**Background**

Molecular biology laboratories store, heat, mix and spin small liquid samples, often hundreds a day, with a pipette in the other hand. They need a single-use 2.0 mL microcentrifuge tube whose lid stays shut when the sample is heated and cannot be lost or swapped between samples. Yearly volume is 50 million.

**Goals**

- Hold 2.0 mL with the lid shut, visible from outside, with marks every 0.5 mL true within 5%.
- Collect a spun pellet in one small spot that a pipette can reach.
- Close with one thumb at no more than 50 N and open with one thumb at no more than 30 N.
- When open, keep the lid clear of the mouth without being held.
- Stay shut and tight with a watery sample at 100 °C.
- Let a Ø0.8 mm needle be pushed through the shut lid.
- Cost no more than 1.5 euro cents ex works, inspected and bagged.

**Constraints**

- The tube hangs in existing rotor and block holes: Ø11.0 mm, at least 39 mm deep, with the top edge broken by up to 0.3 mm. Rack holes go up to Ø11.6 mm.
- With the lid shut, no more than 5 mm may stand above the hole's top face. Measured from the hole's axis, the tube may reach 12.5 mm in one direction and its opposite, and 7.5 mm across that.
- The fixed-angle rotors hold the tube at 45° and run to 20,000 × g at room temperature or below, with samples up to 1.2 g/mL.
- Storage is at down to -80 °C. The lid is not worked while frozen.
- The empty tube is autoclaved open at 121 °C for 20 minutes. The outside is wiped with 70% ethanol or bleach.
- Nothing but clean, inert material may touch the sample, and making the tube may leave no residue on it.

The designer's answer:

**What heat and spin ask for**

The rotor sets the largest load. A full sample weighs 2.4 g and I allow 1.25 g for the tube. At 20,000 × g, 3.65 g weighs 716 N, of which 506 N acts along a hole at 45°.

Heat sets the load on the lid. Air sealed in at 20 °C rises to about 1.3 bar at 100 °C and steam adds 1.0, so the inside is about 1.3 bar above the room. On a Ø9.4 bore (69 mm²) that lifts the lid with 9 N.

**One piece or several**

A screw cap would hold the 9 N easily. It needs a second moulding, probably a gasket, 50 million assemblies and two hands, and it can be mixed up. At 1.5 cents I choose one moulding with the lid on a strap.

That asks one material to be vessel, seal, spring and hinge. Polystyrene and polycarbonate do not make a lasting thin hinge. Polyethylene hinges well but softens too far at 121 °C. Unfilled medical polypropylene does all four jobs and resists ethanol and bleach. It turns brittle at -80 °C, which is acceptable because the lid is not worked frozen.

**Getting 2.0 mL into an 11 mm hole**

The body is Ø10.8 under the flange and 40 mm from rim to tip, of which 37.5 mm hangs in the hole. A 0.5° draft brings it to Ø10.24 at the foot. The wall is 0.7 mm at the top and 0.85 at the foot.

A long straight cone would gather the pellet best. If it took up the lower 18 mm, only about 1.65 mL would fit below the plug. A hemisphere keeps the volume, but in a hole at 45° its pellet lies 4.27 × sin 45° = 3 mm off the axis. I use a pointed arch 6.5 mm high with an inside tip radius of 1.65, which brings the pellet to about 2 mm. The bore then holds 2.0 mL at 35.4 mm above the tip, and the shut plug ends at 35.6.

The foot is thicker because of the liquid's pressure: 1.2 g/mL × 20,000 × g × cos 45° × 28.9 mm of depth gives 4.8 MPa. With a 4.27 bore radius and a 0.85 wall the hoop stress is 24 MPa. A 0.7 wall would see 30, against a yield of about 33.

**Hanging the tube and leaving room for a latch**

The flange is Ø13.6 × 1.2. If it lay on the rotor, a latch under it would hit the rotor's face. Twelve ribs, 2 wide and 1.3 high, lift it. A solid collar would bear more load, but it would be about 2.05 mm thick beside a 0.7 wall, and its slow, uneven shrinkage would distort the sealing bore next to it.

A 0.3 edge break widens the hole's mouth to Ø11.6. Outside that the ribs' feet have 20 mm², so 506 N gives 25 MPa, against a yield of about 33. Feet that span only Ø12.8 would have 13.3 mm² there and see 38 MPa.

**A seal without a gasket**

A hollow plug carries a bead of Ø9.55, which presses into a Ø9.4 band 3.4 mm below the rim. The plug's hollow is open toward the sample, so the plug can shrink as a hoop while the tube wall stretches. Bead and band are each held to ±0.045, so the interference is 0.15 on the diameter and stays between 0.06 and 0.24.

The plug's wall is about 0.4 at the neck and averages 0.48 round the bead. Under a ring of load a thin wall gives roughly by (radius / wall)^1.5, which is (4.43 / 0.48)^1.5 = 28 for the plug and (5.05 / 0.7)^1.5 = 19 for the tube. A plug 0.2 thicker would come to only 16 and press with about 120 N. This one presses (16 + 19) / (28 + 19), or about 0.75, as hard.

I estimate the bead's total press at 90 N, with 36 to 144 N at the limits, still to be tested. At a friction of 0.25 the plug resists with 22.5 N.

The mouth flares to Ø10.5 and a slim cone leads down to the band. The lid's rim and two small pads land on the flange to end the stroke. The plug's floor thins to 0.4 mm over Ø4 for the needle.

**Why friction is not enough**

At the loose limit, friction holds 36 × 0.25 = 9 N when cold, no more than the 9 N of vapour. Hot polypropylene softens and holds less. A tighter plug would push closing past 50 N, so a hook takes over.

The hook hangs under the thumb tab and its barb reaches 0.3 mm under a lug on the flange, with 0.2 mm of play. It ends 2.1 mm below the rim, 0.4 above the ribs' feet. Barb and lug both have sloped fronts, so pressing the lid shut spreads them.

Pushing the tab up bends the lid and swings the barb outward, at an estimated 12 N. The tab ends 11 mm beyond the tube's axis and the hinge line is 11 mm on the other side, so the thumb has a 2:1 lever and draws the plug with 11 N. A longer tab would help but soon meets the 12.5 mm limit.

**A strap that lets the plug find the mouth**

On a fixed pin at the hinge line, the bead's far side would swing to 5.06 mm from the axis at 1 mm below the rim, where the bore's radius is 4.8. The lid therefore has to shift about a quarter of a millimetre as it enters. A strap 3.5 long, 4.8 wide and 0.3 thick allows that. A stiff root, 1.4 thick, joins it to the flange. A small nub sits on the inside of its bend.

**Moulding it flat**

At this volume the tube is injection moulded in a hardened multi-cavity hot-runner tool. Moulded with the lid upright, it would need side cores and could have a seam down the wall. I lay the lid flat at 180°, so all steel draws along the tube's axis. This asks for:

- Draft on the main walls: 0.5° on the body and band, about 0.8° in the bore, 3° on flange and ribs.
- A window, 1.1 × 2.2 at the barb, through the tab. Steel from the body's side passes through it and forms the barb.
- A bead that strips from its steel while warm. It stands 0.35 over the Ø9.2 neck, 3.7% of the diameter.
- Scale marks only 0.05 deep. Free of the core, the wall shrinks about 5.3 × 1.6% = 0.085 mm in radius, clear of the raised steel. The core holds part of this back, so the release is to be tested.

The gate is on the axis at the tip, so the melt flows evenly round the core.

**From mould to bag**

There are no bought parts and nothing is joined. The tube is moulded, stripped from the core and flexed once at the hinge, which sets the lid about upright. Bead and band are gauged, samples are tested, and the tubes are bagged open so that the bead does not relax.

**Check against the brief**

- Hole fit: met. The body is just under Ø10.8 in Ø11.0, and the 0.12 mm radii at the ribs' roots only reach the hole's edge; 37.5 mm hangs in 39. The ribs' feet span about Ø13.4, so they also hang on a Ø11.6 rack hole.
- Room: met. 4.3 mm above the face; about 11 mm along the lid at tab and strap; 6.8 across.
- Volume: met, 2.0 mL below the plug, seen through the clear wall. Marks are within 1% on the nominal bore; moulded tubes are to be tested.
- Pellet: to be tested. At 45° it gathers on the side of the pointed bottom, about 2 mm off the axis, and not right at the tip.
- Closing at 50 N: to be tested. I estimate about 35 N at mid-size. With bead and band both tight, 12 N for the hook and 144 × 0.25 = 36 N for the plug make 48 N, too near the limit to trust without a closing test. A plug 0.2 thicker would take about 60 N. The price of the thin wall is that a loose plug seals less firmly when hot, which is to be tested.
- Opening at 30 N: to be tested. Estimated 12 N, which frees the barb, and 36 / 2 = 18 N for the plug at the tight limit. The tab sees about 21 MPa at 12 N and about 31 at 18 N, only just under yield, so a tight tube may keep a bent tab. How far the barb then still reaches under the lug is to be measured on moulded tubes before release. A plug 0.2 thicker would take 24 N and bring the tab to about 42 MPa, above yield.
- Lid clear of the mouth: to be tested. Upright, the plug stands 1.65 mm outside the mouth's edge, and about 6° of inward lean uses that up. The thumb can fold the lid back flat.
- Tight at 100 °C, and needle: to be tested.
- 20,000 × g: to be tested. Over a 0.3 edge break the ribs' feet see 506 / 20 = 25 MPa if wall friction carries nothing, against a yield of about 33.
- -80 °C, autoclave and wiping: suited by material, to be tested.
- Clean contact: not shown yet. The sample touches only polypropylene, moulded without release agent, but an extraction test has to show that the grade's additives and the tool leave nothing in it.
- Cost: not costed. One material, no assembly and no side cores serve it. The thicker foot and stronger tab bring the mass to 1.25 g, which costs resin and adds rotor load.

design.py (build123d, millimetres) builds the pieces and their assembly, and ends with product, the parts list, where each made piece names the folder of its shop programs. Its other words: bodies: what moves as one, the first standing still; stops: copies that meet at the end of a range; order: each copy with the way it comes from, and how far; show: about six seconds of the product at work; stands: false if it is held, hung or bolted down; tube: a soft hose that may be pinched shut; limbs: a latch, tab or flap that bends as part of its piece; yearly: how many are made in a year; spec: the ratings, loads, sizes and flows of such a product; tolerances: datums, sizes and fits that matter, by piece.

FILE: design.py
from math import radians, tan

from build123d import *


# Body: the standard "tube 2", for the 11.0 hole of a rotor, rack or block
LENGTH = 40
BODY_D, WALL = 10.8, 0.7
FOOT_H, TIP_R, TIP_ANGLE = 6.5, 2.5, 35
DRAFT = 0.5  # on the wall and the sealing band
EDGE_DRAFT = 3  # on flange, ribs, lid and window
FOOT_WALL = 0.85  # the wall thickens toward the foot, where the spun liquid presses most
FLANGE_D, FLANGE_T = 13.6, 1.2
EDGE_R, SMALL_R, FINE_R = 0.3, 0.2, 0.12
RIBS, RIB_D, RIB_W, RIB_H = 12, 13.5, 2, 1.3  # full and square, as their feet carry the spun tube
LUG_REACH, LUG_RAMP, LUG_LAND = 7.4, 20, 0.2
LUG_BASE, LUG_FLANK, LUG_R = 12, 62, 1

# Scale lines where the bore holds 0.5, 1.0, 1.5 and 2.0 mL: height above the tip, degrees of arc
TICKS = [(12, 50), (20.2, 86), (28, 50), (35.4, 86)]
TICK_H, TICK_DEPTH = 0.7, 0.05  # so shallow that the tube shrinks clear of their steel

# Mouth: a flare and a slim cone lead the plug into the sealing band
MOUTH_D, FLARE_H, THROAT_D = 10.5, 1, 9.6
BAND_FROM, BAND_TO = 2.4, 3.8

# Hinge: a stiff root and a living strap. Moulded flat and flexed once, it springs back to stand the lid upright
OPEN = 90
ROOT_REACH, ROOT_T = 8.5, 1.4
STRAP_X, STRAP_R, STRAP_T = 9.8, 2.25, 0.3
NUB_H, NUB_T, NUB_AT = 1.1, 0.6, 0.65
HINGE_W, NUB_W = 4.8, 1.6

# Lid, drawn shut: z = 0 is the face of its rim, which lands on the flange
LID_L, LID_W, LID_H, LID_R, HEEL, HEEL_R = 22, 13, 1.8, 0.5, 9.5, 1.5
LID_T, FLOOR_T, RIM_T = 1.4, 0.8, 1.1  # the plate, the plug's floor and the rim
STOP_AT, STOP_L, STOP_W = 5.7, 0.7, 1.6  # pads before and behind the plug land on the flange with the rim
PLUG_H, BEAD_AT, BEAD_H = 4.4, 3.4, 1.7
PLUG_D, BEAD_D, NOSE_D = 9.2, 9.55, 8.8  # narrowed to enter the bore, with the bead 0.15 over the band
BEAD_LAND, SEAL_LIMIT = 0.2, 0.045  # the land that seals and is gauged; bead and band may stray so far
PLUG_BORE, PLUG_DRAFT, PLUG_FOOT_R = 8.4, 0.05, 0.45
MEMBRANE_D, MEMBRANE_T, MEMBRANE_SLOPE = 4, 0.4, 60  # thinned for a cannula

# Hook: its barb catches under the lug; a push under the tab bends the lid and swings it clear
HOOK_H = 2.1  # ends 0.4 above the ribs' feet, clear of the rotor
HOOK_BACK, HOOK_R, HOOK_GAP = 10.3, 2, 0.25
BARB_LAND, BARB_RAMP = 0.15, 0.6
HOOK_W, CATCH, CATCH_PLAY = 1.5, 0.3, 0.2
WINDOW_L, WINDOW_W = 1.1, 2.2

SLOPE, EDGE_SLOPE = tan(radians(DRAFT)), tan(radians(EDGE_DRAFT))
UNDER_FLANGE, ROOT_TOP = LENGTH - FLANGE_T, LENGTH - EDGE_R
HANG = UNDER_FLANGE - RIB_H
FOOT_D, BAND_D = BODY_D - 2 * SLOPE * (UNDER_FLANGE - FOOT_H), BODY_D - 2 * WALL
CREST, CEILING, FLOOR = LID_H / 2, LID_H - LID_T, LID_H - FLOOR_T
HOOK_FACE, BARB_TIP, BARB_Z = LUG_REACH + HOOK_GAP, LUG_REACH - CATCH, -FLANGE_T - CATCH_PLAY
STANDING = (Align.CENTER, Align.CENTER, Align.MIN)

# The strap's middle line, as it stands and as it lies in the mould
STRAP_START = (STRAP_X, UNDER_FLANGE + STRAP_T / 2)
UPRIGHT = JernArc(STRAP_START, (1, 0), STRAP_R, 180 - OPEN)
FLAT = PolarLine(STRAP_START, UPRIGHT.length, 0)


def rings(part, height):
    """The full circles among a part's edges at that height."""
    return [edge for edge in part.edges() if edge.is_closed and abs(edge.center().Z - height) < 0.01]


def on_strap(strap, at):
    """A plane along the strap: x points back along it, z to the outside of its bend."""
    point, way = Plane.XZ.from_local_coords(strap @ at), strap % at
    return Plane(point, x_dir=(-way.X, 0, -way.Y), z_dir=(way.Y, 0, -way.X))


def lid_place(strap):
    """Where the lid lies at the strap's end, with its crest level with the strap's back."""
    return on_strap(strap, 1).location * Pos(-HEEL, 0, STRAP_T / 2 - CREST)


def turned(wall, upper):
    """A pointed bottom that lies `wall` inside the skin, carried on up through the points `upper`."""
    foot = (FOOT_D / 2 - wall, FOOT_H)
    with BuildPart() as solid:
        with BuildSketch(Plane.XZ):
            with BuildLine():
                tip = CenterArc((0, TIP_R), TIP_R - wall, -90, TIP_ANGLE)
                TangentArc(tip @ 1, foot, tangent=tip % 1)
                Polyline(foot, *upper, (0, upper[-1][1]), tip @ 0)
            make_face()
        revolve(axis=Axis.Z)
    return solid.part


def bore():
    """The room inside the body."""
    band = [(BAND_D / 2 + SLOPE * (BEAD_AT - depth), LENGTH - depth) for depth in (BAND_TO, BAND_FROM)]
    return turned(FOOT_WALL, [*band, (THROAT_D / 2, LENGTH - FLARE_H), (MOUTH_D / 2, LENGTH)])


def oval(levels, heel):
    """The lid's outline through levels of (height, inset), cut square at the hinge."""
    with BuildPart() as solid:
        for height, inset in levels:
            with BuildSketch(Plane.XY.offset(height)) as outline:
                Ellipse(LID_L / 2 - inset, LID_W / 2 - inset)
                split(bisect_by=Plane.YZ.offset(heel), keep=Keep.BOTTOM)
                fillet(outline.vertices().group_by(Axis.X)[-1], HEEL_R - inset)
        loft(ruled=True)
    return solid.part


def hook():
    """A stiff hook with a round back and a slanted lead-in; the window leaves its barb standing."""
    with BuildPart() as solid:
        with BuildSketch(Plane.XZ) as side:
            Polygon((-HOOK_BACK, CREST), (-HOOK_BACK, -HOOK_H), (-BARB_TIP - BARB_RAMP, -HOOK_H),
                    (-BARB_TIP, BARB_Z - BARB_LAND), (-BARB_TIP, CREST), align=None)
            back, toe = side.vertices().group_by(Axis.Y)[0].sort_by(Axis.X)
            fillet(back, HOOK_R)
            fillet(side.vertices().sort_by_distance(toe)[0], LID_R)
        extrude(amount=HOOK_W / 2, both=True)
        fillet(solid.edges().filter_by(GeomType.CIRCLE), SMALL_R)
    return solid.part


def window():
    """The way through the tab for the steel that forms the barb"""
    with BuildPart() as room:
        with BuildSketch(Plane.XY.offset(BARB_Z)):
            with Locations((WINDOW_L / 2 - HOOK_FACE, 0)):
                SlotOverall(WINDOW_W, WINDOW_L, rotation=90)
        extrude(amount=LID_H - BARB_Z, taper=-EDGE_DRAFT)
    return room.part


def lid():
    with BuildPart() as cap:
        # Plate with its rim and thumb tab, drafted both ways from a crest
        lean = CREST * EDGE_SLOPE
        add(oval([(0, lean), (CREST, 0), (LID_H, lean)], HEEL))
        fillet(cap.edges().group_by(Axis.Z)[-1], LID_R)
        fillet(cap.edges().group_by(Axis.Z)[0], SMALL_R)
        add(oval([(0, RIM_T), (CEILING, RIM_T + lean)], HEEL - RIM_T), mode=Mode.SUBTRACT)
        fillet(cap.edges().filter_by_position(Axis.Z, CEILING - lean, CEILING + lean).filter_by(Plane.XY), SMALL_R)

        # Hollow plug with the sealing bead
        with BuildSketch(Plane.XZ):
            with BuildLine():
                nose, neck = (NOSE_D / 2, -PLUG_H), (PLUG_D / 2, BEAD_H - PLUG_H)
                land = PolarLine((BEAD_D / 2, -BEAD_AT - BEAD_LAND / 2), BEAD_LAND, 90)
                TangentArc(land @ 0, nose, tangent=(0, -1))
                TangentArc(land @ 1, neck, tangent=(0, 1))
                Polyline(neck, (PLUG_D / 2 + PLUG_DRAFT, CEILING), (0, CEILING), (0, -PLUG_H), nose)
            make_face()
        revolve(axis=Axis.Z)
        with Locations((0, 0, -PLUG_H)):
            Cone(PLUG_BORE / 2, PLUG_BORE / 2 - PLUG_DRAFT, PLUG_H + FLOOR, align=STANDING, mode=Mode.SUBTRACT)
        fillet(rings(cap, FLOOR) + rings(cap, CEILING), PLUG_FOOT_R)

        # Membrane
        with BuildSketch(Plane.XY.offset(LID_H - MEMBRANE_T)):
            Circle(MEMBRANE_D / 2)
        extrude(amount=MEMBRANE_T - FLOOR_T, taper=-MEMBRANE_SLOPE, mode=Mode.SUBTRACT)

        # Stop pads
        with BuildSketch():
            with PolarLocations(STOP_AT, 2):
                SlotOverall(STOP_W, STOP_L, rotation=90)
        extrude(amount=CEILING, taper=-EDGE_DRAFT)
        fillet(cap.edges(Select.LAST).filter_by(Plane.XY).group_by(Axis.Z)[-1], FINE_R)

        # Hook
        add(hook())
        add(window(), mode=Mode.SUBTRACT)
    return cap.part


def hinge(strap):
    """The root blends into the strap, which carries the nub and runs into the lid's heel with a radius."""
    with BuildPart() as solid:
        with BuildSketch(Plane.XZ) as side:
            trace(strap, STRAP_T)
            with BuildLine():
                upper = Spline((ROOT_REACH, ROOT_TOP), (STRAP_X, UNDER_FLANGE + STRAP_T), tangents=[(1, 0), (1, 0)])
                lower = Spline((ROOT_REACH, ROOT_TOP - ROOT_T), (STRAP_X, UNDER_FLANGE), tangents=[(1, 0), (1, 0)])
                Line(upper @ 1, lower @ 1)
                Polyline(upper @ 0, (0, ROOT_TOP), (0, ROOT_TOP - ROOT_T), lower @ 0)
            make_face()
            with Locations(Location(strap @ 1, strap.tangent_angle_at(1))):
                Rectangle(EDGE_R, 2 * LID_R, align=(Align.MIN, Align.CENTER))
            fillet(side.vertices().sort_by_distance(strap @ 1)[:2], EDGE_R)
        extrude(amount=HINGE_W / 2, both=True)
        with BuildSketch(on_strap(strap, NUB_AT)):
            RectangleRounded(NUB_T, NUB_W, SMALL_R)
        extrude(amount=-NUB_H)
        fillet(solid.edges(Select.NEW), FINE_R)
    return solid.part


def moulding(strap):
    """The whole tube, with its strap laid along that line."""
    with BuildPart() as tube:
        # Flange, and the lug with its lead-in
        with BuildSketch(Plane.XY.offset(UNDER_FLANGE)) as flange:
            Trapezoid(LUG_BASE, LUG_REACH, LUG_FLANK, rotation=90, align=(Align.CENTER, Align.MIN))
            fillet(flange.vertices().group_by(Axis.X)[0], LUG_R)
            Circle(FLANGE_D / 2)
        extrude(amount=FLANGE_T, taper=EDGE_DRAFT)
        split(bisect_by=Plane((-LUG_REACH, 0, UNDER_FLANGE + LUG_LAND), z_dir=(1, 0, -tan(radians(LUG_RAMP)))))
        fillet(tube.edges().group_by(Axis.Z)[-1], EDGE_R)

        # Body, and the ribs that it hangs on
        add(turned(0, [(BODY_D / 2, UNDER_FLANGE)]))
        with BuildSketch(Plane.XY.offset(UNDER_FLANGE)):
            with PolarLocations(RIB_D / 2, RIBS):
                RectangleRounded((RIB_D - BAND_D) / 2, RIB_W, EDGE_R, align=(Align.MAX, Align.CENTER))
        extrude(amount=-RIB_H, taper=EDGE_DRAFT)
        wall = tube.faces().sort_by(SortBy.AREA)[-1]
        fillet(wall.edges().filter_by_position(Axis.Z, HANG - FINE_R, LENGTH), FINE_R)

        add(hinge(strap))
        add(bore(), mode=Mode.SUBTRACT)

        # Scale lines
        for height, arc in TICKS:
            with BuildSketch(Plane.XZ.rotated((0, 0, -90 - arc / 2))):
                with Locations((FOOT_D / 2 + SLOPE * (height - FOOT_H), height)):
                    Trapezoid(TICK_H + 2 * TICK_DEPTH, 2 * TICK_DEPTH, 45, rotation=90)
            revolve(axis=Axis.Z, revolution_arc=arc, mode=Mode.SUBTRACT)

        add(lid_place(strap) * lid())
    return tube.part


def make_tube():
    return moulding(UPRIGHT)


if __name__ == "__main__":
    assembly = Compound(children=[
        Location((0, 0, 0)) * make_tube(),  # Tube-1
    ])

SEAT_X, _, PLUG_Z = lid_place(UPRIGHT).position
PIVOT_X = (SEAT_X + PLUG_Z - LENGTH) / 2
PIVOT_Z = PLUG_Z - PIVOT_X
LID_TOP_X, TAB_Z = SEAT_X + LID_H, PLUG_Z + LID_L / 2
ON_BEAD = [SEAT_X - BEAD_AT, BEAD_D / 2, PLUG_Z]
ON_BAND, SEAL_AND_HOOK = [0, BAND_D / 2, LENGTH - BEAD_AT], [["lid", "Tube-1"]]
product = {
    "name": "2.0 mL microcentrifuge tube with latching lid",
    "yearly": 50_000_000,
    "pieces": {"Tube": {"folder": "tube", "material": "PP medical", "finish": "clear"}},
    "bodies": {"tube": ["Tube-1"]},
    # The lid is upright at 0, shut at 90 and folded back flat at -90
    "limbs": [{"name": "lid", "of": "Tube-1", "at": [PIVOT_X, 0, PIVOT_Z], "axis": [0, -1, 0], "range": [-90, OPEN],
               "box": [[FLANGE_D / 2, -FLANGE_D, ROOT_TOP + 0.03], [LID_TOP_X + 1, FLANGE_D, TAB_Z + 1]]}],
    "stops": [{"joint": "lid", "at": OPEN, "between": ["lid", "Tube-1"]}],
    "order": [{"put": ["Tube-1"]}],
    "show": [{"move": {"lid": 75}, "seconds": 1.5}, {"move": {"lid": OPEN}, "seconds": 0.7},
             {"move": {"lid": OPEN}, "seconds": 1.3}, {"move": {"lid": 75}, "seconds": 0.7},
             {"move": {"lid": 0}, "seconds": 1.5}],
    "stands": False,
    # Band and bead are held close, and the bead is tuned to the band at the tool's trial
    "tolerances": {"Tube": {"datums": [[0, -STOP_AT, LENGTH], ON_BAND],
                            "features": [{"at": at, "size": [-SEAL_LIMIT, SEAL_LIMIT]} for at in (ON_BAND, ON_BEAD)]}},
    "spec": {
        "size": [LUG_REACH + LID_TOP_X, FLANGE_D, TAB_Z], "grams": 1.25,
        "rcf": 20000,  # in a rotor whose hole supports the wall
        "range_c": [-80, 121], "celsius": [-80, 121],  # autoclaved open; the lid is not worked while frozen
        "mates": [["Tube-1", "tube 2"]],
        "wetted": ["Tube-1"], "meets": ["water", "ethanol", "bleach", "autoclave"],
        # The bead presses on the band with 90 N, at a friction of 0.25; 12 N under the tab frees the barb
        "acts": [
            {"act": "snap cap close", "joint": "lid", "from": 0, "to": OPEN, "grip": "Tube-1", "hold": "Tube-1",
             "at": [LID_TOP_X, 0, PLUG_Z], "by": SEAL_AND_HOOK, "source": "worked",
             "curve": [[0, 0], [77, 0.3], [79.5, 1.6], [85, 28.5], [86, 22.5], [88.5, 34.5], [89.5, 22.5], [90, 24.5]]},
            {"act": "tube into hole", "mate": "tube 2 hole", "grip": "Tube-1", "hold": "rotor or rack",
             "at": [0, -FLANGE_D / 2, UNDER_FLANGE], "by": ["weight"], "source": "worked",
             "curve": [[0, -0.01], [HANG, -0.01]]},
            {"act": "tube from hole", "mate": "tube 2 hole", "grip": "Tube-1", "hold": "rotor or rack",
             "at": [0, -FLANGE_D / 2, UNDER_FLANGE], "by": ["weight"], "source": "worked",
             "curve": [[0, 0.01], [HANG, 0.01]]},
            {"act": "snap cap open", "joint": "lid", "from": OPEN, "to": 0, "grip": "Tube-1", "hold": "Tube-1",
             "at": [SEAT_X, 0, TAB_Z - WALL / 2], "by": SEAL_AND_HOOK, "source": "worked",
             "curve": [[90, 12], [85, 10.5], [84.5, 8], [79.5, 0.8], [77, -0.2], [0, 0]]},
        ],
    },
}
